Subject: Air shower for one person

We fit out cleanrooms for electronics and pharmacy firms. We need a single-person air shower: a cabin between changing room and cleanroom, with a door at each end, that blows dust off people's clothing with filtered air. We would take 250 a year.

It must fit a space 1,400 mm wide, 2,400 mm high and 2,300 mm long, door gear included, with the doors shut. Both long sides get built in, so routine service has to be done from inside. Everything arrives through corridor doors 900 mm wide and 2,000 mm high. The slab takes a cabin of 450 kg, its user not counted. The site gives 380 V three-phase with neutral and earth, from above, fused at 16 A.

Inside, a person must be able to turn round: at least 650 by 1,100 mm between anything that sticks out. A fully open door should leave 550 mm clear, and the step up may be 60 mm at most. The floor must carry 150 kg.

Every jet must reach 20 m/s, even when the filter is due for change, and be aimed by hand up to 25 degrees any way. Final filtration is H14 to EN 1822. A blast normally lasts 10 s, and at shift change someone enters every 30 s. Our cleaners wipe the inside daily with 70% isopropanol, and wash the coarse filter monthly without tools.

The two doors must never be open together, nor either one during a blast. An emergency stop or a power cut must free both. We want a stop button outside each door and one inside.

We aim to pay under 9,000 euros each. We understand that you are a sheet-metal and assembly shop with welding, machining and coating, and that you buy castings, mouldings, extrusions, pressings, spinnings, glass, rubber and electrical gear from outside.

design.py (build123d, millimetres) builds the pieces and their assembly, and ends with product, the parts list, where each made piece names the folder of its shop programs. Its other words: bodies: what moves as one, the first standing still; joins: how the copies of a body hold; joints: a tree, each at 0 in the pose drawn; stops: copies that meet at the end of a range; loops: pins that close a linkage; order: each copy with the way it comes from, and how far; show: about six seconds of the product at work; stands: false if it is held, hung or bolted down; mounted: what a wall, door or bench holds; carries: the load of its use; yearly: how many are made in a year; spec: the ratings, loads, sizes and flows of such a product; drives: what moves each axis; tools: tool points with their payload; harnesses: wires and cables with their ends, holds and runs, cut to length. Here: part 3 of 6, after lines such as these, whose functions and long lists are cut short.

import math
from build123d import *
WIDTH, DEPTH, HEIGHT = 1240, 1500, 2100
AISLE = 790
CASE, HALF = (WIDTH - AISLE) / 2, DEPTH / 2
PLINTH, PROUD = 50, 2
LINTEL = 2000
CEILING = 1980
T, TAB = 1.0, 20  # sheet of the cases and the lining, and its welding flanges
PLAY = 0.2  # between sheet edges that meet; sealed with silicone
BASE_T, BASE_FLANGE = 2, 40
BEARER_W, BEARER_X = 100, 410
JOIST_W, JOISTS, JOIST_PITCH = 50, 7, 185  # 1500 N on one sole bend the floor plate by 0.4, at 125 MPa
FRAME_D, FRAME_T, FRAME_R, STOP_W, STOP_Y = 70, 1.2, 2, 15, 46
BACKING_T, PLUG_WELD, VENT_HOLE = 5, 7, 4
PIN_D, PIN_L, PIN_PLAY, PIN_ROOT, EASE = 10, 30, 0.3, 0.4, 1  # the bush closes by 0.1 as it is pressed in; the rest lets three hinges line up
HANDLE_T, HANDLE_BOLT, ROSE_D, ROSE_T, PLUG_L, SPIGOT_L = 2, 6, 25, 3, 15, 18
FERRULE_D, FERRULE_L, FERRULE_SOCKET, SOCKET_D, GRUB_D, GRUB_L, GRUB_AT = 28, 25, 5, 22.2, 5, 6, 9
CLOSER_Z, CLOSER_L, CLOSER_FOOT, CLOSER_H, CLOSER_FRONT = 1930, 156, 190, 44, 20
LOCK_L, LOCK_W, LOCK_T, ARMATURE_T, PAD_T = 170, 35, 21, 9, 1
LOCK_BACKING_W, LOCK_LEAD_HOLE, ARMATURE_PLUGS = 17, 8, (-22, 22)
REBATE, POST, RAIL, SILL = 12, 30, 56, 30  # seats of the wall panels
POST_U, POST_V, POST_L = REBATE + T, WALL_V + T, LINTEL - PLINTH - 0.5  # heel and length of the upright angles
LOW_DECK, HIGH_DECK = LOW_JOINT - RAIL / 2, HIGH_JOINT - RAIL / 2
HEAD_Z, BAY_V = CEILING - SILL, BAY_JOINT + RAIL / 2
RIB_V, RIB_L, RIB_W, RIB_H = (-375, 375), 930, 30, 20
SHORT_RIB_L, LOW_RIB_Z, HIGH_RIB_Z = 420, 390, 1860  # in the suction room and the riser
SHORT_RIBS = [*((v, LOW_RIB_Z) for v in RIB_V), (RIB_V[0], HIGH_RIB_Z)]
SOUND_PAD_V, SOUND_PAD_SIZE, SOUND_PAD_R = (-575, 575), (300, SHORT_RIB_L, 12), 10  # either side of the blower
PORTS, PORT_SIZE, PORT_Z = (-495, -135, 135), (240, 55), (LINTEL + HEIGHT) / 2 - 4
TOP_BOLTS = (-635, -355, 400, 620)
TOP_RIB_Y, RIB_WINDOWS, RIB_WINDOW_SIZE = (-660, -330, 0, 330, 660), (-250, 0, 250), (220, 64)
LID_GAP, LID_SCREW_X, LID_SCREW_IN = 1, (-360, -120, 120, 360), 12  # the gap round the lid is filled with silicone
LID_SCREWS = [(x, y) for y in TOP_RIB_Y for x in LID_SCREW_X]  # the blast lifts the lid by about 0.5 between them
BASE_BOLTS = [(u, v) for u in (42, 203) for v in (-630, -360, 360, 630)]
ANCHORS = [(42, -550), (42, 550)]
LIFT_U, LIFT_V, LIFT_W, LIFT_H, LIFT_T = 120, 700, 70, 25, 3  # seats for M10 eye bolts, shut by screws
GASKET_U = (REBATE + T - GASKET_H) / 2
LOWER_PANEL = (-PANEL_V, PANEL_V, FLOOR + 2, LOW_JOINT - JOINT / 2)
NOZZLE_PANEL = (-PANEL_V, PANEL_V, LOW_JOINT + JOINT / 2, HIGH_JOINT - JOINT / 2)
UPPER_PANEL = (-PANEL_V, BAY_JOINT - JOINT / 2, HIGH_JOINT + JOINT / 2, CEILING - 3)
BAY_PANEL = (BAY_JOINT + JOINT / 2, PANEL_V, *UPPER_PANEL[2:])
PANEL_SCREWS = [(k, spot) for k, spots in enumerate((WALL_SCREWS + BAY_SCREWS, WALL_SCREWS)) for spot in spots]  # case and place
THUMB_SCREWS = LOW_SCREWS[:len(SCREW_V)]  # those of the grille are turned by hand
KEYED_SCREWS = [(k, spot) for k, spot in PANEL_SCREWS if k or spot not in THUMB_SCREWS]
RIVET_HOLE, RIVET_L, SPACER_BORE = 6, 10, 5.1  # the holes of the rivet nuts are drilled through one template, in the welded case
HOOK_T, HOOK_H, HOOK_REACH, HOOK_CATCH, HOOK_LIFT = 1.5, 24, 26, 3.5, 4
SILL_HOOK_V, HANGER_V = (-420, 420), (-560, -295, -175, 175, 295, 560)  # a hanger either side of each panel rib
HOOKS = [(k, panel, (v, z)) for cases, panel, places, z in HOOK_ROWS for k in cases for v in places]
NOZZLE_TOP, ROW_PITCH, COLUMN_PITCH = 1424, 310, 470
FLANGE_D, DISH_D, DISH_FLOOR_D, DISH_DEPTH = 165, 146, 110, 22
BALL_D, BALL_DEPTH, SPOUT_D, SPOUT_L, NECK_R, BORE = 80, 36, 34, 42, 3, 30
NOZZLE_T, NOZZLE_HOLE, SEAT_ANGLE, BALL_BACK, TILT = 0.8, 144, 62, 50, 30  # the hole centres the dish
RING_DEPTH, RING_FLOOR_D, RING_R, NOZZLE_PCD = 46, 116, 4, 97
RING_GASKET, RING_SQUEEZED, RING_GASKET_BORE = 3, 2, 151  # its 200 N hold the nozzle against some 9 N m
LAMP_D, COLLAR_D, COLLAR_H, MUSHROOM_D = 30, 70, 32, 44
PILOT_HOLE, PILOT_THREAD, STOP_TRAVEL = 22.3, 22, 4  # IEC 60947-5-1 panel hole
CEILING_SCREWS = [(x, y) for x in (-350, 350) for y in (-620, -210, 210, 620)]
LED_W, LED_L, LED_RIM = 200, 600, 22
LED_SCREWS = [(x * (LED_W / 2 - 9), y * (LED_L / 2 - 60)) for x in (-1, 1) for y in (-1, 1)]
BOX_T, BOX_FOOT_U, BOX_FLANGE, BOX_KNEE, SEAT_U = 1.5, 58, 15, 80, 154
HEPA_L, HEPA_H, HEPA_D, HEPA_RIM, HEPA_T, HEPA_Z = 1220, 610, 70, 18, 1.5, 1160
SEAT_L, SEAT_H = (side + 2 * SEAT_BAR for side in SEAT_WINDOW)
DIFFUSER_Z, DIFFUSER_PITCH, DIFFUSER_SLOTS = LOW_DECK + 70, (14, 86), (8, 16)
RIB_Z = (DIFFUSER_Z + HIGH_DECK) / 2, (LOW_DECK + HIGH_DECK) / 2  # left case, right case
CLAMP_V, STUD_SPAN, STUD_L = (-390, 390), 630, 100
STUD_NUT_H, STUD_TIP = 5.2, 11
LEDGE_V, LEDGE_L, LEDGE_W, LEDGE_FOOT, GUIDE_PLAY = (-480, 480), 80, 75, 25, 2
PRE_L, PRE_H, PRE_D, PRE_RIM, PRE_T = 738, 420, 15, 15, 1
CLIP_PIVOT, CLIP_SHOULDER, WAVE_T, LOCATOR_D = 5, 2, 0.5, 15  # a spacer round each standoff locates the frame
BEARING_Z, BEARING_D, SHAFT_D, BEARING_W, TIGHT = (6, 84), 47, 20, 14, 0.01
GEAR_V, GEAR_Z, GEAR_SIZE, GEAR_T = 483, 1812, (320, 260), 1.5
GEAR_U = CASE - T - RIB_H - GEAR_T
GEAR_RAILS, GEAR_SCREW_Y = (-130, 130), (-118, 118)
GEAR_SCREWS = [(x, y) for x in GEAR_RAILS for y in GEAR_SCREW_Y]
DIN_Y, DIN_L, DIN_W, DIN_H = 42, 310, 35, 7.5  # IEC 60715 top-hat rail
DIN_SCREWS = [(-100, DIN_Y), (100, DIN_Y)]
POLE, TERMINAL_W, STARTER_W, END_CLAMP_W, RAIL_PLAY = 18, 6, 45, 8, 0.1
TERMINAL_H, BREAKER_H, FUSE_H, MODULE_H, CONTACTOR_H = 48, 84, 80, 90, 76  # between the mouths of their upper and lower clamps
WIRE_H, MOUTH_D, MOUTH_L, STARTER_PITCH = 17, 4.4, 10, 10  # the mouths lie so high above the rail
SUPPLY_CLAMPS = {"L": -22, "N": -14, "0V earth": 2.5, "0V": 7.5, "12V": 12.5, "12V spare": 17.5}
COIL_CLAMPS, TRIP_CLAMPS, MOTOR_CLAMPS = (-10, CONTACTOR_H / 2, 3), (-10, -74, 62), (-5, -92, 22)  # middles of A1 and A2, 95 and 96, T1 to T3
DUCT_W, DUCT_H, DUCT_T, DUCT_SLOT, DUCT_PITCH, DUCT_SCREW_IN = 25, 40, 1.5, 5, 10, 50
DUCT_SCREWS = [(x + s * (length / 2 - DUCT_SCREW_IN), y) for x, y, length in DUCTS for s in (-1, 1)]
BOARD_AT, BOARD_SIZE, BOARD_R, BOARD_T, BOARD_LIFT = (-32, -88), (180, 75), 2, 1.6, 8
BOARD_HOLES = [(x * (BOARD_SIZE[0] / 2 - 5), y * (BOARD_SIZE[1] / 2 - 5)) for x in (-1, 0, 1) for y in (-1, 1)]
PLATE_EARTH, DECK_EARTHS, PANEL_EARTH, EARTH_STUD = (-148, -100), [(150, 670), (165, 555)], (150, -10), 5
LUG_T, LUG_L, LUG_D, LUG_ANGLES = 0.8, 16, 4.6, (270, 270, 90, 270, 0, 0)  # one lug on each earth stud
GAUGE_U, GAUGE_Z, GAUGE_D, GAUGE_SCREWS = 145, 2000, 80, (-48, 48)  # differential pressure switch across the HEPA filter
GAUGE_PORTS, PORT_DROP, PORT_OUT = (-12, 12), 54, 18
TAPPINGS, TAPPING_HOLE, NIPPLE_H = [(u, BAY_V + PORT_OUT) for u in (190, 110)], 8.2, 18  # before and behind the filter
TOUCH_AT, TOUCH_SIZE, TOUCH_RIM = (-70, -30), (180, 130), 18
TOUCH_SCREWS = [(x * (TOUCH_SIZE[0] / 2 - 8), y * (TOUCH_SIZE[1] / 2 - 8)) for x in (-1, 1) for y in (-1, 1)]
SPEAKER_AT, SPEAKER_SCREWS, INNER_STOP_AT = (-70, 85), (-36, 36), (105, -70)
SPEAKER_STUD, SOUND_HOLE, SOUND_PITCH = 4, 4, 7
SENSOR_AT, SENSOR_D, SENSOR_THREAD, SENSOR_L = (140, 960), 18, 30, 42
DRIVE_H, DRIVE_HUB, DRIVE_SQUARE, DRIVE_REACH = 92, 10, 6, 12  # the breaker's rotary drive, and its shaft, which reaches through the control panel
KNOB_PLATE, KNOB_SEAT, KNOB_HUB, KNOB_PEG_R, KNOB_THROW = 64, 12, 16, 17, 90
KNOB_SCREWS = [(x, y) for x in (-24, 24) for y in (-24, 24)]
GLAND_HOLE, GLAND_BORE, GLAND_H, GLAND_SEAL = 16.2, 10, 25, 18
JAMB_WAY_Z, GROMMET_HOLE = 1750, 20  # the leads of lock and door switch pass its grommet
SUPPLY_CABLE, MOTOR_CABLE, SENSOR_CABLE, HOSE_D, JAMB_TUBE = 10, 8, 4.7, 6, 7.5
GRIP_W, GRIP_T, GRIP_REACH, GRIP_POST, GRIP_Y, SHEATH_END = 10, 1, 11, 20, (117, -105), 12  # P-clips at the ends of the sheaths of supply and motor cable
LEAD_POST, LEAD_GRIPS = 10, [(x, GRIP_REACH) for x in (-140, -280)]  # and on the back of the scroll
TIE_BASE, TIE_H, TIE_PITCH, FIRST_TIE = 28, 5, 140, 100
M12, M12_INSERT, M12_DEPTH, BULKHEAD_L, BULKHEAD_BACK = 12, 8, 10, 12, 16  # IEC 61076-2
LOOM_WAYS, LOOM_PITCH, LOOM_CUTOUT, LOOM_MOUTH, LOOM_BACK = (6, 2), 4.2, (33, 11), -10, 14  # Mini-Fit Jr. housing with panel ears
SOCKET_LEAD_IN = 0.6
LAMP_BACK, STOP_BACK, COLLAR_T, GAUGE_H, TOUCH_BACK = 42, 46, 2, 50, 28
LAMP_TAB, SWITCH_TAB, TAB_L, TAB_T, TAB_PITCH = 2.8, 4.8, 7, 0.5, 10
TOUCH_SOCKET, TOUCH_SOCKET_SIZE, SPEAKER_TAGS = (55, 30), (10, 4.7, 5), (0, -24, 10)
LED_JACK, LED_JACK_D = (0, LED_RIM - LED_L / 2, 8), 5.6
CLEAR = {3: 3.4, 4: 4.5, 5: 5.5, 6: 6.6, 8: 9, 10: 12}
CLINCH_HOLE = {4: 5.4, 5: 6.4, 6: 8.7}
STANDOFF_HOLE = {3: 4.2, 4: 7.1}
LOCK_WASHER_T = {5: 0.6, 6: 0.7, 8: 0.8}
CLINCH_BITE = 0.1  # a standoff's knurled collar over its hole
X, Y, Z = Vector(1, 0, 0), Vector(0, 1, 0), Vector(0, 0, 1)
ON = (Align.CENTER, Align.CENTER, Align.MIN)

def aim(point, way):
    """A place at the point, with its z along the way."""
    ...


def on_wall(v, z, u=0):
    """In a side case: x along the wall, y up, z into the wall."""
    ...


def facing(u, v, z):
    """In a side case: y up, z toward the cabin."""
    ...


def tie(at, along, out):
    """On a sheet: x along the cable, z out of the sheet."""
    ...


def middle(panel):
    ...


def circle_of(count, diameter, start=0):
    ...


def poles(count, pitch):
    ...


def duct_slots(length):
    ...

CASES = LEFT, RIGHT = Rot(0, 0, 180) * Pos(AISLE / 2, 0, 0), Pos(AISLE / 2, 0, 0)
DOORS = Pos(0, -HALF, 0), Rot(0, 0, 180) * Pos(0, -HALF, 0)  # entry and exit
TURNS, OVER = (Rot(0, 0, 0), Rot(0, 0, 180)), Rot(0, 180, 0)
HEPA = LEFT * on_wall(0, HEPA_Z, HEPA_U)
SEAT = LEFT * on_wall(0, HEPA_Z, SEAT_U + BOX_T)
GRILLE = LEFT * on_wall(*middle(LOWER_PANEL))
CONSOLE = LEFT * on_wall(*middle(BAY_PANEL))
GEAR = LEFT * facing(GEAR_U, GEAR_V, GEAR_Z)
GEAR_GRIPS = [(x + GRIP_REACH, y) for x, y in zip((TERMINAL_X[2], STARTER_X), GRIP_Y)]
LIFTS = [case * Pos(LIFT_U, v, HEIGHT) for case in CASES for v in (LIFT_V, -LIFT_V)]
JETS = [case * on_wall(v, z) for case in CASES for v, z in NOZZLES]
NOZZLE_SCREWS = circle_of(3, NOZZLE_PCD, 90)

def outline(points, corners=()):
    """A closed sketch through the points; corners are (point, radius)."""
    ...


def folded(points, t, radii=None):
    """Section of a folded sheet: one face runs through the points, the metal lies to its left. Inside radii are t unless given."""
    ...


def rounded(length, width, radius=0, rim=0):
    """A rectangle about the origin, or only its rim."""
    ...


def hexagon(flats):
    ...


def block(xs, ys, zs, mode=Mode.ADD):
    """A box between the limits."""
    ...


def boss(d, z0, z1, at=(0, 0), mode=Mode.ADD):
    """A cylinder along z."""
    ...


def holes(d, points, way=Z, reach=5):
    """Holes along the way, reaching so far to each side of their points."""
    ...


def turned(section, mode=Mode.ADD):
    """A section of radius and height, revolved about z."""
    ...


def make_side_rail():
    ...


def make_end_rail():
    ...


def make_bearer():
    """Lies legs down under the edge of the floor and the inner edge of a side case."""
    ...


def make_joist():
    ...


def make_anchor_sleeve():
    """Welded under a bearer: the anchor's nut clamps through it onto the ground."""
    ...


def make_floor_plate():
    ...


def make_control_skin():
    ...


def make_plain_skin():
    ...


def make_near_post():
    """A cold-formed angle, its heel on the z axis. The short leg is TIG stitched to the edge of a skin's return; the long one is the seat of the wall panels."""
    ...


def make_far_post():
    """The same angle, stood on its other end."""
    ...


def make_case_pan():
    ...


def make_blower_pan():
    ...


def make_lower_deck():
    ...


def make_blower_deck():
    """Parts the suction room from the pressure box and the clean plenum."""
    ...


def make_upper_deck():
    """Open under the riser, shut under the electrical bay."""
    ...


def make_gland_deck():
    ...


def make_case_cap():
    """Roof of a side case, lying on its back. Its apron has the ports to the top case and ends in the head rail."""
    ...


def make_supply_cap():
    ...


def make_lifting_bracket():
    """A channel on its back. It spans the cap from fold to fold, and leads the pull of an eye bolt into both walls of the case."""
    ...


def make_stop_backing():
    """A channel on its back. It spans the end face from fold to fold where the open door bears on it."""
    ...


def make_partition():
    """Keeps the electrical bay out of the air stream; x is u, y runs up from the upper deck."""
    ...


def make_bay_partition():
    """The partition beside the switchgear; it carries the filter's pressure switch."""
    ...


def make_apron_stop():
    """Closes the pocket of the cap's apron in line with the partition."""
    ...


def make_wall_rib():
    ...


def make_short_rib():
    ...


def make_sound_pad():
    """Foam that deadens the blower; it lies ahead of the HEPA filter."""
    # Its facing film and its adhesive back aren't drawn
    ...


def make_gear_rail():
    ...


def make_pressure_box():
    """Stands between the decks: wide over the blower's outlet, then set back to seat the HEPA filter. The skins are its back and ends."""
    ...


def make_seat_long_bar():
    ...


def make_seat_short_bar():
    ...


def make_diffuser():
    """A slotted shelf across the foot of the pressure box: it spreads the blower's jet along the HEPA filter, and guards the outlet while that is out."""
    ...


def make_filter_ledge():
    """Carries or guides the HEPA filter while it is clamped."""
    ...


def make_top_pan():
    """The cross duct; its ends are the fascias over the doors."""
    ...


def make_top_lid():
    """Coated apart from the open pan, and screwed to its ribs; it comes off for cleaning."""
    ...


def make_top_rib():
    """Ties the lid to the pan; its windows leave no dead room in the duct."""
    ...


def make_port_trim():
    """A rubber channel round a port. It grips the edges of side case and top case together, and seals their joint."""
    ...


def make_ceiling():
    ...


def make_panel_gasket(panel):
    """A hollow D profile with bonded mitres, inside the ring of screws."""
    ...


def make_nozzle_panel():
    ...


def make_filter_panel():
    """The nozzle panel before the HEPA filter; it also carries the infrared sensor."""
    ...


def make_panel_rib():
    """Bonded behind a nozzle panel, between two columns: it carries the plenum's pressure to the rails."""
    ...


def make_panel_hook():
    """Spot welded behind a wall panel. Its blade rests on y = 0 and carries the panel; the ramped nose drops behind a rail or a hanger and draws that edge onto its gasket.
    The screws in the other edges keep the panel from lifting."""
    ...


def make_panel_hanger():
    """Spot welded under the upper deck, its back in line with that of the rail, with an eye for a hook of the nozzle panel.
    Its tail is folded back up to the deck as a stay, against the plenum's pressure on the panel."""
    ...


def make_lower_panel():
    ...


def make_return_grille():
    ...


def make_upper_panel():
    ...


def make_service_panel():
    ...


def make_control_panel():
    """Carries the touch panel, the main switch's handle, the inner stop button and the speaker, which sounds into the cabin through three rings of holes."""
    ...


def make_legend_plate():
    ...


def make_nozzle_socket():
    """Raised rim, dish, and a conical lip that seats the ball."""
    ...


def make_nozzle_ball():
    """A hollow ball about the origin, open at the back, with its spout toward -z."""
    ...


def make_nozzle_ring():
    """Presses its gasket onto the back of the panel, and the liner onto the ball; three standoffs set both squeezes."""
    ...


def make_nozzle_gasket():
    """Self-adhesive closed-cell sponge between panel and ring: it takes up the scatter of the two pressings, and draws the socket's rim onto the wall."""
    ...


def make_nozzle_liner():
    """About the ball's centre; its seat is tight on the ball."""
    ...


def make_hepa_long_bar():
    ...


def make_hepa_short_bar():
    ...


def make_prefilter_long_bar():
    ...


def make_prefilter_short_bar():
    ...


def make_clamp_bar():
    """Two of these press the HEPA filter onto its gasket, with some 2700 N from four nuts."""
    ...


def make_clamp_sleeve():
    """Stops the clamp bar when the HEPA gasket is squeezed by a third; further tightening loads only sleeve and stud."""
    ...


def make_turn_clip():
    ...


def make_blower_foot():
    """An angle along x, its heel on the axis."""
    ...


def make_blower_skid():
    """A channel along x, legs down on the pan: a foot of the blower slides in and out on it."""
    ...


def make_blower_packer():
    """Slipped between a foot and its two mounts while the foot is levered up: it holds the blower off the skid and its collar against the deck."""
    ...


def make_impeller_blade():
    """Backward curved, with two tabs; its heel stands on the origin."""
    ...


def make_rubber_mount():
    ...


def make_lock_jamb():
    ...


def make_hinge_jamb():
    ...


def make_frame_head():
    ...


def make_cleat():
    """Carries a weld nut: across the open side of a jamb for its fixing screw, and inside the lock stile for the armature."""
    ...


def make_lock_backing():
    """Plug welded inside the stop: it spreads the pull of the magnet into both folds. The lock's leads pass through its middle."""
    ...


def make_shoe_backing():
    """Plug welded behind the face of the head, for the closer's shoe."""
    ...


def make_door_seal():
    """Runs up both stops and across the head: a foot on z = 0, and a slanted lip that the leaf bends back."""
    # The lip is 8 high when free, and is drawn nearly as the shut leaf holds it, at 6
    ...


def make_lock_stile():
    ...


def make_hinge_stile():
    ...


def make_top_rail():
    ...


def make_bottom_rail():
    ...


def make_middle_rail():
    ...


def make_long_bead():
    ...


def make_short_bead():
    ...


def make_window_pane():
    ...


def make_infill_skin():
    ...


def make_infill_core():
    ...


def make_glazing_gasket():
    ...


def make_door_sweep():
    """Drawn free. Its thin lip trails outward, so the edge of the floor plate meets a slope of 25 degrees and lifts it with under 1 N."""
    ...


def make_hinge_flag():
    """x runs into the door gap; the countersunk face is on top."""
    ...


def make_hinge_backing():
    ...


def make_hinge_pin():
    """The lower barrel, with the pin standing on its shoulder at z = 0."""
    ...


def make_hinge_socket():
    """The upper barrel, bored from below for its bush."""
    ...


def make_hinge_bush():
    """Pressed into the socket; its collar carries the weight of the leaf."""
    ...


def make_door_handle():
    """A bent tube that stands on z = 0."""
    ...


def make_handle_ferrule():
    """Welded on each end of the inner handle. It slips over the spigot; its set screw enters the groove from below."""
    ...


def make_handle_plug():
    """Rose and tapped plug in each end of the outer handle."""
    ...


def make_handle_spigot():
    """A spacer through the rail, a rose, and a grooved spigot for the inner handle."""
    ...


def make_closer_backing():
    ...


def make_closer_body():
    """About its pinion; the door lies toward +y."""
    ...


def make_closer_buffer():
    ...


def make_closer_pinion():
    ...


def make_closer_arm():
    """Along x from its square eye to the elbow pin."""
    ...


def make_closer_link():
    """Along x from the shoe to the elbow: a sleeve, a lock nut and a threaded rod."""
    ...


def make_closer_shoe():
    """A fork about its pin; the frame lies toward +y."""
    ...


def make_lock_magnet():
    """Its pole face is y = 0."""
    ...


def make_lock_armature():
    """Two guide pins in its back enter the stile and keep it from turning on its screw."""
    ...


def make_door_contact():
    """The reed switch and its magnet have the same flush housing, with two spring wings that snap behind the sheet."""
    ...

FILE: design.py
# ---------------------------------------------------------------- electrics


def make_gear_plate():
    with BuildPart() as p:
        extrude(rounded(*GEAR_SIZE, 4), GEAR_T)
        holes(CLEAR[5], GEAR_SCREWS)
        holes(CLINCH_HOLE[4], DIN_SCREWS + DUCT_SCREWS)
        holes(STANDOFF_HOLE[3], [Vector(BOARD_AT) + at for at in BOARD_HOLES])
        holes(STANDOFF_HOLE[4], GEAR_GRIPS)
        holes(EARTH_STUD, [PLATE_EARTH])
    return p.part


def make_control_board():
    with BuildPart() as p:
        extrude(rounded(*BOARD_SIZE, BOARD_R), BOARD_T)
        holes(3.2, BOARD_HOLES)
    return p.part


def make_din_rail():
    with BuildPart() as p:
        extrude(Plane.YZ * folded([(-DIN_W / 2, DIN_H - 1), (-13.5, DIN_H - 1), (-13.5, 0), (13.5, 0), (13.5, DIN_H - 1), (DIN_W / 2, DIN_H - 1)], 1, [0.5] * 4), DIN_L / 2, both=True)
        holes(CLEAR[4], [(x, 0) for x, _ in DIN_SCREWS])
    return p.part


def make_wire_duct(length):
    """A slotted channel along x, with a groove for its cover."""
    with BuildPart() as p:
        Box(length, DUCT_W, DUCT_H - 4, align=ON)
        block((-length / 2, length / 2), (1 - DUCT_W / 2, DUCT_W / 2 - 1), (0, DUCT_H - 1))
        block((-length / 2, length / 2), (0.5 - DUCT_W / 2, DUCT_W / 2 - 0.5), (DUCT_H - 2.5, DUCT_H - 1))
        block((-length / 2, length / 2), (DUCT_T + 0.5 - DUCT_W / 2, DUCT_W / 2 - DUCT_T - 0.5), (DUCT_T, DUCT_H), Mode.SUBTRACT)
        with Locations(*[(x, 0, 8) for x in duct_slots(length)]):
            Box(DUCT_SLOT, DUCT_W, DUCT_H, align=ON, mode=Mode.SUBTRACT)
        holes(CLEAR[4], [(x, 0) for x in poles(2, length - 2 * DUCT_SCREW_IN)])
    return p.part


def make_duct_cover(length):
    y = DUCT_W / 2
    half = [(y + 0.5, DUCT_H), (y + 0.5, DUCT_H - 3.8), (y - 0.5, DUCT_H - 3.8), (y - 1, DUCT_H - 2.5), (y - 0.5, DUCT_H - 2.5), (y - 0.5, DUCT_H - 1)]
    with BuildPart() as p:
        extrude(Plane.YZ * outline(half + [(-a, b) for a, b in half[::-1]]), length / 2, both=True)
    return p.part


def tabs(width, z):
    """Two quick-connect tabs on the face at z, pointing away from the origin."""
    for x in poles(2, TAB_PITCH):
        block((x - width / 2, x + width / 2), poles(2, TAB_T), (z, z + math.copysign(TAB_L, z)))


def make_pressure_switch():
    """A diaphragm case with two ears; its hose ports point to -y, its tabs stand on the cover."""
    with BuildPart() as p:
        boss(GAUGE_D, 0, 28)
        boss(GAUGE_D - 20, 28, GAUGE_H)
        fillet(p.edges().sort_by(Axis.Z)[-1], 4)
        tabs(LAMP_TAB, GAUGE_H)
        extrude(rounded(2 * GAUGE_SCREWS[1] + 14, 14, 6), 3)
        holes(CLEAR[4], [(x, 0) for x in GAUGE_SCREWS])
        with Locations(*[aim((x, 0, PORT_OUT), -Y) for x in GAUGE_PORTS]):
            Cylinder(2.5, PORT_DROP, align=ON)
    return p.part


def make_hose_nipple():
    with BuildPart() as p:
        extrude(hexagon(12), 4)
        turned(outline([(0, -8), (4, -8), (4, 0), (2.2, 0), (2.2, NIPPLE_H - 5), (2.7, NIPPLE_H - 5), (2, NIPPLE_H), (0, NIPPLE_H)]))
        boss(2.5, -8, NIPPLE_H, mode=Mode.SUBTRACT)
    return p.part


def make_earth_lug():
    """A ring for an M5 stud; its barrel points along x."""
    with BuildPart() as p:
        boss(10, 0, LUG_T)
        block((0, LUG_L - 2), (-2, 2), (0, LUG_T))
        with Locations(aim((LUG_L / 2, 0, LUG_D / 2 + 0.1), X)):
            Cylinder(LUG_D / 2, LUG_L / 2, align=ON)
            Cylinder(LUG_D / 2 - LUG_T, LUG_L / 2, align=ON, mode=Mode.SUBTRACT)
        holes(5.3, [(0, 0)])
    return p.part


def make_cable_clip():
    """An adhesive base with a bridge for a cable tie; the bundle runs over it along x."""
    with BuildPart() as p:
        extrude(rounded(TIE_BASE, TIE_BASE, 2), 1.5)
        block((-5, 5), (-3, 3), (1.5, TIE_H))
        block((-2.8, 2.8), (-3, 3), (1.5, TIE_H - 1.5), Mode.SUBTRACT)
    return p.part


def make_cable_clamp(cable):
    """A steel loop round a cable, which runs along y; its doubled tail is screwed down at the origin."""
    r = cable / 2 + GRIP_T
    with BuildPart() as p:
        block((-GRIP_REACH, 0), (-GRIP_W / 2, GRIP_W / 2), (0, 2 * GRIP_T))
        boss(GRIP_W, 0, 2 * GRIP_T)
        with Locations(aim((-GRIP_REACH, 0, r), Y)):
            Cylinder(r, GRIP_W)
            Cylinder(r - GRIP_T, GRIP_W, mode=Mode.SUBTRACT)
        holes(CLEAR[4], [(0, 0)])
    return p.part


def din_case(width, high, shoulder, deep, screws, sides=(-1, 1), wired=True):
    """A housing that clips over the rail's lips at z = 0, with a row of screws in each shoulder, and the mouths of their clamps in each end."""
    xs, lip = (-width / 2, width / 2), DIN_W / 2
    block(xs, (-high / 2, high / 2), (-4, shoulder))
    block(xs, (-high / 4, high / 4), (shoulder, deep))
    block(xs, (-lip, lip), (-1, 0), Mode.SUBTRACT)
    extrude(Plane.YZ * outline([(0.5 - lip, -1), (-lip - 1, -4), (lip + 1, -4), (lip - 0.5, -1)]), width / 2, both=True, mode=Mode.SUBTRACT)
    holes(MOUTH_D, [(x, s * high * 3 / 8, shoulder) for x in screws for s in sides], reach=4)
    if wired:
        holes(MOUTH_D, [(x, s * high / 2, WIRE_H) for x in screws for s in sides], Y, MOUTH_L)

def make_terminal():
    with BuildPart() as p:
        din_case(TERMINAL_W, TERMINAL_H, 32, 40, [0])
    return p.part


def make_end_clamp():
    with BuildPart() as p:
        din_case(END_CLAMP_W, 44, 20, 30, [0], wired=False)
    return p.part


def make_main_breaker():
    """With the rotary drive over its toggles."""
    with BuildPart() as p:
        din_case(4 * POLE, BREAKER_H, 44, 66, poles(4, POLE))
        block(poles(2, 3 * POLE), poles(2, 42), (66, DRIVE_H))
        boss(DRIVE_HUB + 0.1, DRIVE_H - 20.1, DRIVE_H, mode=Mode.SUBTRACT)
        boss(DRIVE_HUB + 4.2, DRIVE_H - 20.1, DRIVE_H - 14.9, mode=Mode.SUBTRACT)
    return p.part


def make_breaker_shaft():
    with BuildPart() as p:
        boss(DRIVE_HUB, DRIVE_H - 20, DRIVE_H + 10)
        boss(DRIVE_HUB + 4, DRIVE_H - 20, DRIVE_H - 15)
        block(poles(2, DRIVE_SQUARE), poles(2, DRIVE_SQUARE), (DRIVE_H, GEAR_U - DIN_H + DRIVE_REACH))
        chamfer(p.edges().group_by(Axis.Z)[-1], 2 * EASE)
    return p.part


def make_isolator_plate():
    """The yellow plate of the main switch's handle; a quarter groove ends the knob's throw."""
    with BuildPart() as p:
        extrude(rounded(KNOB_PLATE, KNOB_PLATE, 5), 4)
        boss(50, 4, KNOB_SEAT)
        boss(KNOB_HUB + 0.1, 0, KNOB_SEAT, mode=Mode.SUBTRACT)
        boss(KNOB_HUB + 4.2, 0, 3.1, mode=Mode.SUBTRACT)
        with BuildSketch(Plane.XY.offset(KNOB_SEAT)):
            SlotArc(Edge.make_circle(KNOB_PEG_R, end_angle=KNOB_THROW, start_angle=0), 4.1)
        extrude(amount=-4, mode=Mode.SUBTRACT)
        holes(CLEAR[4], KNOB_SCREWS)
    return p.part


def make_isolator_knob():
    """Upright when on. Only when off does it take a padlock and let go of the shaft, so the control panel can't come off a live bay."""
    # The catch on the shaft and the padlock's slide are inside the bought handle and aren't drawn
    seat = KNOB_SEAT + 0.1
    with BuildPart() as p:
        boss(KNOB_HUB + 4, 0.5, 3)
        boss(KNOB_HUB, 3, seat)
        boss(4, seat - 3, seat, (KNOB_PEG_R, 0))
        boss(46, seat, seat + 4)
        extrude(Plane.XY.offset(seat + 4) * rounded(14, 56, 5), 16)
        holes(8, [(0, 16, seat + 12)], X, 8)
        block(poles(2, DRIVE_SQUARE + 0.1), poles(2, DRIVE_SQUARE + 0.1), (0, DRIVE_REACH + 2), Mode.SUBTRACT)
    return p.part


def make_fuse_holder():
    with BuildPart() as p:
        din_case(POLE, FUSE_H, 40, 58, poles(2, POLE / 2))
        block((-6, 6), (10, 18), (58, 62))
    return p.part


def make_power_supply():
    with BuildPart() as p:
        din_case(3 * POLE, MODULE_H, 34, 52, SUPPLY_CLAMPS.values(), sides=[-1])
    return p.part


def make_phase_relay():
    """Its contact closes only while all three phases are there in the right order, so the blower can't run backward."""
    with BuildPart() as p:
        din_case(POLE, MODULE_H, 40, 58, poles(3, POLE / 3))
        boss(3, 58, 59, (0, 12))
        boss(8, 58, 60, (0, -6))
    return p.part


def make_motor_starter():
    """A contactor with its thermal overload relay plugged in below."""
    with BuildPart() as p:
        din_case(STARTER_W, CONTACTOR_H, 56, 80, poles(4, STARTER_PITCH), sides=[1])
        block(poles(2, STARTER_W), (MOTOR_CLAMPS[1], -CONTACTOR_H / 2), (6, 50))
        block(poles(2, STARTER_W), (TRIP_CLAMPS[1], -44), (50, 78))
        boss(12, 78, 81, (-9, -58))
        boss(7, 78, 84, (12, -58))
        holes(MOUTH_D, [(x, *at) for x in poles(4, STARTER_PITCH) for at in ((-83, 50), (-CONTACTOR_H * 3 / 8, 56))], reach=4)
        for row, count in ((COIL_CLAMPS, 2), (TRIP_CLAMPS, 2), (MOTOR_CLAMPS, 3)):
            holes(MOUTH_D, [Vector(row) + X * x for x in poles(count, STARTER_PITCH)], Y, MOUTH_L)
    return p.part


def make_touch_panel():
    """Bezel toward -z, with the display window and four keys; a JST PH socket is let into its back."""
    with BuildPart() as p:
        extrude(rounded(*TOUCH_SIZE, 8), -4)
        extrude(rounded(*(side - 2 * TOUCH_RIM for side in TOUCH_SIZE), 3), TOUCH_BACK)
        extrude(Pos(*TOUCH_SOCKET, TOUCH_BACK) * rounded(*TOUCH_SOCKET_SIZE[:2]), -TOUCH_SOCKET_SIZE[2], mode=Mode.SUBTRACT)
        extrude(Pos(0, 18, -4) * rounded(96, 42, 2), 0.6, mode=Mode.SUBTRACT)
        holes(16, [(x, -30, -4) for x in poles(4, 30)], reach=0.4)
        holes(CLEAR[4], TOUCH_SCREWS)
    return p.part


def make_speaker():
    with BuildPart() as p:
        extrude(rounded(86, 16, 7), 2)
        turned(outline([(0, 0), (28.5, 0), (28.5, 3), (16, 13), (16, 22), (0, 22)]))
        extrude(Pos(SPEAKER_TAGS) * Pos(0, 3) * rounded(TAB_PITCH + 6, 10), -1.5)  # tag board
        turned(outline([(0, 0), (25, 0), (8, 9), (0, 7)]), Mode.SUBTRACT)
        holes(CLEAR[4], [(x, 0) for x in SPEAKER_SCREWS])
    return p.part


def make_ceiling_light():
    with BuildPart() as p:
        extrude(rounded(LED_W, LED_L, 6), -3)
        extrude(rounded(LED_W - 2 * LED_RIM, LED_L - 2 * LED_RIM, 3), 14)
        holes(LED_JACK_D, [LED_JACK], Y, 10)
        holes(CLEAR[4], LED_SCREWS)
    return p.part


def make_infrared_sensor():
    """Its lens looks toward -z; its other end is an M12 plug."""
    with BuildPart() as p:
        boss(24, -4, 0)
        chamfer(p.edges().sort_by(Axis.Z)[0], 1.5)
        boss(SENSOR_D, 0, SENSOR_THREAD)
        boss(M12, SENSOR_THREAD, SENSOR_L)
    return p.part


def make_pilot_lamp():
    r = LAMP_D / 2
    with BuildPart() as p:
        turned(outline([(0, -LAMP_BACK), (10, -LAMP_BACK), (10, -18), (PILOT_THREAD / 2, -18), (PILOT_THREAD / 2, 0), (r, 0), (r, 5), (r - 1, 5), (r - 1, 15), (0, 15)], [((r - 1, 15), 5)]))
        tabs(LAMP_TAB, -LAMP_BACK)
    return p.part


def make_stop_switch():
    with BuildPart() as p:
        turned(outline([(0, -STOP_BACK), (10, -STOP_BACK), (10, -20), (PILOT_THREAD / 2, -20), (PILOT_THREAD / 2, 0), (15, 0), (15, 14), (0, 14)]))
        boss(12.1, 0, 14, mode=Mode.SUBTRACT)
        boss(15.1, -3 - STOP_TRAVEL, 0, mode=Mode.SUBTRACT)
        tabs(SWITCH_TAB, -STOP_BACK)
    return p.part


def make_stop_button():
    r, under = MUSHROOM_D / 2, 14 + STOP_TRAVEL
    with BuildPart() as p:
        turned(outline([(0, -3), (7.5, -3), (7.5, 0), (6, 0), (6, under), (15, under), (r, under + 4), (r, under + 14), (7, under + 16), (6, under + 15), (0, under + 15)], [((r, under + 14), 3)]))
    return p.part


def make_stop_collar():
    with BuildPart() as p:
        turned(folded([(PILOT_HOLE / 2, 0), (COLLAR_D / 2 - 4, 0), (COLLAR_D / 2, COLLAR_H)], COLLAR_T))
    return p.part


def make_grommet():
    r = GROMMET_HOLE / 2
    with BuildPart() as p:
        turned(outline([(r - 1.5, -1.5), (r, -1.5), (r + 0.6, 0), (r, 0), (r, T), (r + 2, T), (r + 2, T + 1.5), (r - 1.5, T + 1.5)]))
    return p.part


def make_loom_socket():
    """Pushed through the sheet mouth first, toward -z, until its flange stops it and its two ears spring out."""
    x, high = LOOM_CUTOUT[0] / 2, LOOM_CUTOUT[1] - 2 * PLAY
    ear = outline([(x - 3, LOOM_MOUTH), (x - 1.8, LOOM_MOUTH), (x + 0.6, 0), (x, 0), (x, T - 0.3), (x - 1, T - 0.3), (x - 3, LOOM_MOUTH + 2)])
    with BuildPart() as p:
        block((2.8 - x, x - 2.8), poles(2, high), (LOOM_MOUTH, LOOM_BACK))
        chamfer(p.edges().filter_by(Axis.X).group_by(Axis.Z)[0], SOCKET_LEAD_IN)
        block((-x - 2, x + 2), poles(2, high), (T, T + 1.5))
        for turn in TURNS:
            extrude(turn * (Plane.XZ * ear), 2.5, both=True)
        with Locations((0, 0, LOOM_MOUTH), (0, 0, LOOM_BACK)), GridLocations(LOOM_PITCH, LOOM_PITCH, *LOOM_WAYS):
            Box(3.6, 3.6, 18, mode=Mode.SUBTRACT)
    return p.part


def make_lead_bush():
    """Lines the hole through lock backing and jamb."""
    with BuildPart() as p:
        boss(LOCK_LEAD_HOLE + 3, 0, 1)
        boss(LOCK_LEAD_HOLE, PLAY - BACKING_T - FRAME_T, 0)
        holes(LOCK_LEAD_HOLE - 2, [(0, 0)], reach=2 * BACKING_T)
    return p.part


def make_mains_inlet():
    """Takes the coupler of the site's cable: five pins deep in a keyed shroud, the earth pin leading."""
    earth, *others = circle_of(5, 12)
    with BuildPart() as p:
        extrude(hexagon(27), 4)
        boss(16, -8, 0)
        boss(25, 4, GLAND_H)
        chamfer(p.edges().sort_by(Axis.Z)[-1], EASE)
        boss(20, 8, GLAND_H, mode=Mode.SUBTRACT)
        block((8.5, 11), (-1, 1), (8, GLAND_H))
        boss(2, 8, 19, earth)
        for at in others:
            boss(2, 8, 17, at)
    return p.part


def make_gland(cable):
    """Its seal is drawn shut on the cable."""
    with BuildPart() as p:
        extrude(hexagon(19), 3.5)
        turned(outline([(0, -8), (8, -8), (8, 0), (7.6, 0), (7.6, 5.5), (10.6, 5.5), (10.6, 19), (7.6, GLAND_H), (0, GLAND_H)]))
        boss(GLAND_BORE, -8, GLAND_H / 2, mode=Mode.SUBTRACT)
        boss(cable, 0, GLAND_H, mode=Mode.SUBTRACT)
    return p.part


def make_deck_socket():
    """A potted M12 socket. Its flange seals on the deck, its mouth looks down through it, and its wires leave at the top."""
    with BuildPart() as p:
        extrude(hexagon(19), 3.5)
        boss(14, 3.5, BULKHEAD_BACK)
        chamfer(p.edges().sort_by(Axis.Z)[-1], EASE)
        boss(16, -BULKHEAD_L, 0)
        chamfer(p.edges().sort_by(Axis.Z)[0], SOCKET_LEAD_IN)
        boss(M12, -BULKHEAD_L, M12_DEPTH - BULKHEAD_L, mode=Mode.SUBTRACT)
        boss(M12_INSERT, -BULKHEAD_L, 0)
        holes(1.5, [(*at, -BULKHEAD_L) for at in circle_of(4, 5, 45)], reach=M12_DEPTH)
    return p.part


# ---------------------------------------------------------------- standard parts


def make_ring(bore, outside, high):
    with BuildPart() as p:
        boss(outside, 0, high)
        boss(bore, 0, high, mode=Mode.SUBTRACT)
    return p.part


def make_standoff(bore, size, high, sheet=T):
    """Self-clinching: its knurled collar is pressed into the sheet until it lies flush."""
    with BuildPart() as p:
        boss(STANDOFF_HOLE[size], 0, high)
        boss(STANDOFF_HOLE[size] + CLINCH_BITE, 0, sheet)
        boss(bore, 0, high, mode=Mode.SUBTRACT)
    return p.part


def make_rod(d, z0, z1):
    with BuildPart() as p:
        boss(d, z0, z1)
    return p.part


def make_button_screw(d, length):
    head, key = {3: (5.7, 2), 4: (7.6, 2.5), 5: (9.5, 3), 6: (10.5, 4), 10: (17.5, 6)}[d]
    high = 0.55 * d
    with BuildPart() as p:
        with BuildSketch(Plane.XZ):
            with BuildLine():
                Polyline((0.4 * d, high), (0, high), (0, -length), (d / 2, -length), (d / 2, 0), (head / 2, 0), (head / 2, 0.08 * d))
                RadiusArc((0.4 * d, high), (head / 2, 0.08 * d), d)
            make_face()
        revolve(axis=Axis.Z)
        extrude(Plane.XY.offset(high) * hexagon(key), -0.35 * d, mode=Mode.SUBTRACT)
    return p.part


def make_cap_screw(d, length):
    head, key = {5: (8.5, 4), 6: (10, 5)}[d]
    with BuildPart() as p:
        boss(d, -length, 0)
        boss(head, 0, d)
        extrude(Plane.XY.offset(d) * hexagon(key), -0.55 * d, mode=Mode.SUBTRACT)
    return p.part


def make_sunk_screw(d, length):
    with BuildPart() as p:
        turned(outline([(0, -length), (d / 2, -length), (d / 2, -0.62 * d), (1.12 * d, 0), (0, 0)]))
        extrude(hexagon(d - 2), -0.4 * d, mode=Mode.SUBTRACT)
    return p.part


def make_set_screw(d, length):
    with BuildPart() as p:
        boss(d, -length, 0)
        extrude(hexagon(d / 2), -0.45 * d, mode=Mode.SUBTRACT)
    return p.part


def make_bolt(d, length):
    flats, high = {6: (10, 4), 8: (13, 5.3)}[d]
    with BuildPart() as p:
        extrude(hexagon(flats), high)
        boss(d, -length, 0)
    return p.part


def make_nut(d, flats, high):
    with BuildPart() as p:
        extrude(hexagon(flats), high)
        boss(d, 0, high, mode=Mode.SUBTRACT)
    return p.part


def make_lock_nut(d, flats, high, over_insert):
    with BuildPart() as p:
        extrude(hexagon(flats), high)
        boss(0.9 * flats, high, over_insert)
        boss(d, 0, over_insert, mode=Mode.SUBTRACT)
    return p.part


def make_rivet_nut():
    """As set in its rail."""
    # Its small head, which lies flush, and the fold behind the sheet aren't drawn
    return make_ring(4, RIVET_HOLE, RIVET_L)


def make_thumb_screw():
    """DIN 464 M4 x 20."""
    with BuildPart() as p:
        boss(4, -20, 0)
        boss(8, 0, 6)
        boss(16, 6, 9.5)
        chamfer(p.edges().sort_by(Axis.Z)[-1], EASE / 2)
    return p.part


def make_clip_screw():
    """Its shoulder seats on the standoff at z = 0, and leaves the wave washer its spring."""
    with BuildPart() as p:
        boss(4, -8, 0)
        boss(CLIP_PIVOT, 0, CLIP_SHOULDER)
        boss(10, CLIP_SHOULDER, CLIP_SHOULDER + 3)
        extrude(Plane.XY.offset(CLIP_SHOULDER + 3) * hexagon(3), -2, mode=Mode.SUBTRACT)
    return p.part


def make_clinch_nut(d):
    outside, high = {4: (7.9, 2), 5: (8.7, 2), 6: (11, 4)}[d]
    with BuildPart() as p:
        boss(outside, 0, high)
        boss(CLINCH_HOLE[d], -0.9, 0)
        boss(d, -0.9, high, mode=Mode.SUBTRACT)
    return p.part


# ---------------------------------------------------------------- assembly

if __name__ == "__main__":
    side_rail, end_rail, bearer, joist, anchor_sleeve = make_side_rail(), make_end_rail(), make_bearer(), make_joist(), make_anchor_sleeve()
    control_skin, plain_skin, lifting_bracket, wall_rib = make_control_skin(), make_plain_skin(), make_lifting_bracket(), make_wall_rib()
    near_post, far_post, short_rib, sound_pad, panel_rib = make_near_post(), make_far_post(), make_short_rib(), make_sound_pad(), make_panel_rib()
    apron_stop, gear_rail, filter_ledge, top_rib = make_apron_stop(), make_gear_rail(), make_filter_ledge(), make_top_rib()
    upper_panel, service_panel, legend_plate = make_upper_panel(), make_service_panel(), make_legend_plate()
    lower_gasket, plenum_gasket, upper_gasket, bay_gasket = map(make_panel_gasket, (LOWER_PANEL, NOZZLE_PANEL, UPPER_PANEL, BAY_PANEL))
    nozzle_socket, nozzle_ball, nozzle_ring, nozzle_liner = make_nozzle_socket(), make_nozzle_ball(), make_nozzle_ring(), make_nozzle_liner()
    seat_long_bar, seat_short_bar, port_trim = make_seat_long_bar(), make_seat_short_bar(), make_port_trim()
    hepa_long_bar, hepa_short_bar, clamp_bar = make_hepa_long_bar(), make_hepa_short_bar(), make_clamp_bar()
    prefilter_long_bar, prefilter_short_bar, turn_clip = make_prefilter_long_bar(), make_prefilter_short_bar(), make_turn_clip()
    blower_foot, impeller_blade, rubber_mount = make_blower_foot(), make_impeller_blade(), make_rubber_mount()
    inner_ring, outer_ring = make_ring(SHAFT_D, 28.6, BEARING_W), make_ring(29.2, BEARING_D, BEARING_W)
    lock_jamb, hinge_jamb, frame_head, cleat, door_seal = make_lock_jamb(), make_hinge_jamb(), make_frame_head(), make_cleat(), make_door_seal()
    lock_backing, shoe_backing, lead_bush, cleat_nut = make_lock_backing(), make_shoe_backing(), make_lead_bush(), make_nut(6, 11, 5)
    lock_stile, hinge_stile, top_rail, bottom_rail, middle_rail = make_lock_stile(), make_hinge_stile(), make_top_rail(), make_bottom_rail(), make_middle_rail()
    long_bead, short_bead, glazing_gasket, door_sweep = make_long_bead(), make_short_bead(), make_glazing_gasket(), make_door_sweep()
    window_pane, infill_skin, infill_core = make_window_pane(), make_infill_skin(), make_infill_core()
    hinge_flag, hinge_backing, hinge_pin, hinge_socket, hinge_bush = make_hinge_flag(), make_hinge_backing(), make_hinge_pin(), make_hinge_socket(), make_hinge_bush()
    door_handle, handle_ferrule, handle_plug, handle_spigot = make_door_handle(), make_handle_ferrule(), make_handle_plug(), make_handle_spigot()
    closer_backing, closer_body, closer_pinion = make_closer_backing(), make_closer_body(), make_closer_pinion()
    closer_arm, closer_link, closer_shoe, arm_washer = make_closer_arm(), make_closer_link(), make_closer_shoe(), make_ring(5.3, 15, 1.2)
    lock_magnet, lock_armature, armature_pad, door_contact = make_lock_magnet(), make_lock_armature(), make_ring(6.6, 22, PAD_T), make_door_contact()
    pilot_lamp, stop_switch, stop_button, stop_collar = make_pilot_lamp(), make_stop_switch(), make_stop_button(), make_stop_collar()
    terminal, grommet, gland, gland_nut, bezel_nut = make_terminal(), make_grommet(), make_gland(MOTOR_CABLE), make_nut(16, 22, 5), make_nut(PILOT_THREAD, 27, 6)
    cable_clip, motor_clamp, loom_socket, deck_socket = make_cable_clip(), make_cable_clamp(MOTOR_CABLE), make_loom_socket(), make_deck_socket()
    cable_standoff, lead_standoff = (make_standoff(4, 4, high, GEAR_T) for high in (GRIP_POST, LEAD_POST))
    end_clamp, hose_nipple, nipple_nut, weld_nut = make_end_clamp(), make_hose_nipple(), make_nut(8, 14, 6.5), make_nut(10, 17, 8)
    button = {size: make_button_screw(*size) for size in ((3, 6), (4, 10), (4, 20), (5, 10), (5, 20), (6, 12), (10, 16))}
    clinch = {d: make_clinch_nut(d) for d in CLINCH_HOLE}
    nut = {5: make_nut(5, 8, 4.7), 6: make_nut(6, 10, STUD_NUT_H), 10: make_nut(10, 16, 8.4)}
    washer = {5: make_ring(5.3, 10, 1), 6: make_ring(6.4, 12, 1.6), 10: make_ring(10.5, 20, 2)}
    lock_washer = {d: make_ring(bore, outside, LOCK_WASHER_T[d]) for d, bore, outside in ((5, 5.3, 9), (6, 6.4, 10), (8, 8.4, 13))}
    lock_nut = {4: make_lock_nut(4, 7, 3.2, 5), 6: make_lock_nut(6, 10, 5.2, 7)}
    bolt_m6, mount_bolt, bolt_m8, set_screw = make_bolt(6, 12), make_bolt(6, 20), make_bolt(8, 16), make_set_screw(GRUB_D, GRUB_L)
    hinge_screw, armature_screw = make_sunk_screw(5, 12), make_sunk_screw(6, 20)
    lock_screw, rotor_screw, handle_bolt = make_cap_screw(5, 45), make_cap_screw(6, 12), make_cap_screw(HANDLE_BOLT, 70)
    anchor, clamp_stud, earth_stud, speaker_stud = make_rod(10, 0, 70), make_rod(6, -STUD_L, 0), make_rod(EARTH_STUD, 0, 16), make_rod(SPEAKER_STUD, 0, 10)
    ceiling_standoff, clip_standoff, nozzle_standoff = (make_ring(4, STANDOFF_HOLE[4], high) for high in (LINTEL - CEILING, T + PRE_D, RING_DEPTH + T - DISH_DEPTH))
    board_standoff, earth_lug = make_ring(3, STANDOFF_HOLE[3], BOARD_LIFT), make_earth_lug()
    panel_spacer, rivet_nut, thumb_screw = make_standoff(SPACER_BORE, 4, REBATE), make_rivet_nut(), make_thumb_screw()
    panel_hook, panel_hanger, nozzle_gasket, clamp_sleeve = make_panel_hook(), make_panel_hanger(), make_nozzle_gasket(), make_clamp_sleeve()
    clip_screw, clip_washer, clip_spacer = make_clip_screw(), make_ring(5.3, 10, WAVE_T), make_ring(STANDOFF_HOLE[4] + 0.1, LOCATOR_D, PRE_D)
    stop_backing, closer_buffer, base_washer = make_stop_backing(), make_closer_buffer(), make_ring(6.4, 18, 1.6)
    blower_skid, blower_packer = make_blower_skid(), make_blower_packer()

    assembly = Compound(children=[
        *[case * Pos(CASE + PROUD, 0, 0) * Rot(0, 0, 180) * side_rail for case in CASES],  # Side rail
        *[door * Pos(0, -PROUD, 0) * Rot(0, 0, 90) * end_rail for door in DOORS],  # End rail
        *[case * Pos(BEARER_X - AISLE / 2, 0, PLINTH) * bearer for case in CASES],  # Bearer
        *[Pos(0, y, PLINTH) * joist for y in poles(JOISTS, JOIST_PITCH)],  # Joist
        *[case * Pos(*at) * anchor_sleeve for case in CASES for at in ANCHORS],  # Anchor sleeve
        Pos(0, 0, PLINTH) * make_floor_plate(),  # Floor plate-1
        *[case * aim((*at, PLINTH - BASE_T), -Z) * clinch[6] for case in CASES for at in BASE_BOLTS],  # Base nut
        *[case * Pos(*at, PLINTH + T) * base_washer for case in CASES for at in BASE_BOLTS],  # Base washer
        *[case * Pos(*at, PLINTH + T + 1.6) * bolt_m6 for case in CASES for at in BASE_BOLTS],  # Base bolt
        *[case * Pos(*at) * anchor for case in CASES for at in ANCHORS],  # Floor anchor
        *[case * Pos(*at, PLINTH + T) * washer[10] for case in CASES for at in ANCHORS],  # Anchor washer
        *[case * Pos(*at, PLINTH + T + 2) * nut[10] for case in CASES for at in ANCHORS],  # Anchor nut

        *[case * Pos(0, 0, PLINTH) * control_skin for case in CASES],  # Control skin
        *[case * Pos(0, 0, PLINTH) * plain_skin for case in CASES],  # Plain skin
        *[case * Pos(POST_U, POST_V, PLINTH) * Rot(0, 0, 180) * near_post for case in CASES],  # Near post
        *[case * Pos(POST_U, -POST_V, PLINTH) * OVER * far_post for case in CASES],  # Far post
        LEFT * Pos(0, 0, PLINTH) * make_blower_pan(),  # Blower pan-1
        RIGHT * Pos(0, 0, PLINTH) * make_case_pan(),  # Case pan-1
        LEFT * Pos(0, 0, LOW_DECK) * make_blower_deck(),  # Blower deck-1
        RIGHT * Pos(0, 0, LOW_DECK) * make_lower_deck(),  # Lower deck-1
        LEFT * Pos(0, 0, HIGH_DECK) * make_gland_deck(),  # Gland deck-1
        RIGHT * Pos(0, 0, HIGH_DECK) * make_upper_deck(),  # Upper deck-1
        LEFT * Pos(0, 0, HEIGHT) * Rot(180, 0, 0) * make_supply_cap(),  # Supply cap-1
        RIGHT * Pos(0, 0, HEIGHT) * Rot(180, 0, 0) * make_case_cap(),  # Case cap-1
        *[lift * Pos(0, 0, -T) * OVER * lifting_bracket for lift in LIFTS],  # Lifting bracket
        *[lift * Pos(0, 0, -T - LIFT_T) * OVER * weld_nut for lift in LIFTS],  # Lifting nut
        *[lift * button[10, 16] for lift in LIFTS],  # Blanking screw
        LEFT * Pos(0, BAY_V, HIGH_DECK + T) * Rot(90, 0, 0) * make_bay_partition(),  # Bay partition-1
        RIGHT * Pos(0, BAY_V, HIGH_DECK + T) * Rot(90, 0, 0) * make_partition(),  # Partition-1
        *[case * Pos(T, BAY_V + T, LINTEL + T + PLAY) * Rot(90, 0, 0) * apron_stop for case in CASES],  # Apron stop
        *[case * facing(CASE - T, v, z) * wall_rib for case, z in zip(CASES, RIB_Z) for v in RIB_V],  # Wall rib

        *[case * facing(CASE - T, v, z) * short_rib for case in CASES for v, z in SHORT_RIBS],  # Short rib
        *[case * tie((CASE / 2, T - HALF, CLOSER_Z), X, Y) * stop_backing for case in CASES],  # Stop backing
        *[LEFT * facing(CASE - T, v, LOW_RIB_Z) * sound_pad for v in SOUND_PAD_V],  # Sound pad
        *[GEAR * Pos(x, 0, -GEAR_T - RIB_H) * gear_rail for x in GEAR_RAILS],  # Gear rail
        LEFT * Pos(0, 0, LOW_DECK + T) * make_pressure_box(),  # Pressure box-1
        *[SEAT * turn * Pos(0, -SEAT_H / 2) * seat_long_bar for turn in TURNS],  # Seat long bar
        *[SEAT * turn * Rot(0, 0, 90) * Pos(0, -SEAT_L / 2) * seat_short_bar for turn in TURNS],  # Seat short bar
        LEFT * Pos(0, 0, DIFFUSER_Z) * make_diffuser(),  # Diffuser-1
        *[LEFT * Pos(SEAT_U, v, HEPA_Z - HEPA_H / 2) * filter_ledge for v in LEDGE_V],  # Filter ledge
        *[LEFT * Pos(SEAT_U, 0, HEPA_Z) * Rot(a, 0, 0) * Pos(0, 0, -side / 2 - GUIDE_PLAY) * filter_ledge for a, side in ((90, HEPA_L), (180, HEPA_H), (270, HEPA_L))],  # Filter ledge

        Pos(0, 0, LINTEL) * make_top_pan(),  # Top pan-1
        Pos(0, 0, HEIGHT) * OVER * make_top_lid(),  # Top lid-1
        *[Pos(0, y - LID_SCREW_IN, LINTEL + T) * top_rib for y in TOP_RIB_Y],  # Top rib
        *[aim((*at, HEIGHT - 2 * T), -Z) * clinch[4] for at in LID_SCREWS],  # Lid nut
        *[Pos(*at, HEIGHT) * button[4, 10] for at in LID_SCREWS],  # Lid screw
        *[case * aim((-T, v, PORT_Z), -X) * clinch[6] for case in CASES for v in TOP_BOLTS],  # Top nut
        *[case * aim((T, v, PORT_Z), X) * washer[6] for case in CASES for v in TOP_BOLTS],  # Top washer
        *[case * aim((T + 1.6, v, PORT_Z), X) * bolt_m6 for case in CASES for v in TOP_BOLTS],  # Top bolt
        *[case * on_wall(v, PORT_Z) * port_trim for case in CASES for v in PORTS],  # Port trim
        Pos(0, 0, CEILING) * make_ceiling(),  # Ceiling-1
        *[aim((*at, LINTEL + T), -Z) * ceiling_standoff for at in CEILING_SCREWS],  # Ceiling standoff
        *[aim((*at, CEILING), -Z) * button[4, 10] for at in CEILING_SCREWS],  # Ceiling screw
        Pos(0, 0, CEILING) * make_ceiling_light(),  # Ceiling light-1
        *[Pos(*at, CEILING + T) * clinch[4] for at in LED_SCREWS],  # Light nut
        *[aim((*at, CEILING - 3), -Z) * button[4, 10] for at in LED_SCREWS],  # Light screw

        GRILLE * make_return_grille(),  # Return grille-1
        RIGHT * on_wall(*middle(LOWER_PANEL)) * make_lower_panel(),  # Lower panel-1
        LEFT * on_wall(*middle(NOZZLE_PANEL)) * make_filter_panel(),  # Filter panel-1
        RIGHT * on_wall(*middle(NOZZLE_PANEL)) * make_nozzle_panel(),  # Nozzle panel-1
        *[case * on_wall(v, middle(NOZZLE_PANEL)[1], T) * panel_rib for case in CASES for v in poles(2, COLUMN_PITCH)],  # Panel rib
        *[case * on_wall(*middle(UPPER_PANEL)) * upper_panel for case in CASES],  # Upper panel
        CONSOLE * make_control_panel(),  # Control panel-1
        RIGHT * on_wall(*middle(BAY_PANEL)) * service_panel,  # Service panel-1
        *[case * on_wall(*middle(LOWER_PANEL), GASKET_U) * lower_gasket for case in CASES],  # Lower gasket
        *[case * on_wall(*middle(NOZZLE_PANEL), GASKET_U) * plenum_gasket for case in CASES],  # Plenum gasket
        *[case * on_wall(*middle(UPPER_PANEL), GASKET_U) * upper_gasket for case in CASES],  # Upper gasket
        *[case * on_wall(*middle(BAY_PANEL), GASKET_U) * bay_gasket for case in CASES],  # Bay gasket
        *[CASES[k] * on_wall(*spot, REBATE) * rivet_nut for k, spot in PANEL_SCREWS],  # Panel nut
        *[CASES[k] * on_wall(*spot) * panel_spacer for k, spot in PANEL_SCREWS],  # Panel spacer
        *[CASES[k] * facing(0, *spot) * button[4, 20] for k, spot in KEYED_SCREWS],  # Panel screw
        *[LEFT * facing(0, *spot) * thumb_screw for spot in THUMB_SCREWS],  # Grille screw
        *[CASES[k] * on_wall(*spot, T) * panel_hook for k, _, spot in HOOKS],  # Panel hook
        *[case * Pos(REBATE + T - HOOK_T, v, HIGH_DECK) * panel_hanger for case in CASES for v in HANGER_V],  # Panel hanger

        *[jet * nozzle_socket for jet in JETS],  # Nozzle socket
        *[jet * Pos(0, 0, BALL_DEPTH) * nozzle_ball for jet in JETS],  # Nozzle ball
        *[jet * Pos(0, 0, BALL_DEPTH) * nozzle_liner for jet in JETS],  # Nozzle liner
        *[jet * Pos(0, 0, T - (RING_GASKET - RING_SQUEEZED) / 2) * nozzle_gasket for jet in JETS],  # Nozzle gasket
        *[jet * nozzle_ring for jet in JETS],  # Nozzle ring
        *[jet * aim((*at, DISH_DEPTH - NOZZLE_T), -Z) * button[4, 10] for jet in JETS for at in NOZZLE_SCREWS],  # Nozzle screw
        *[jet * aim((*at, RING_DEPTH + T), -Z) * nozzle_standoff for jet in JETS for at in NOZZLE_SCREWS],  # Nozzle standoff

        *[HEPA * turn * Pos(0, -HEPA_H / 2) * hepa_long_bar for turn in TURNS],  # HEPA long bar
        *[HEPA * turn * Rot(0, 0, 90) * Pos(0, -HEPA_L / 2) * hepa_short_bar for turn in TURNS],  # HEPA short bar
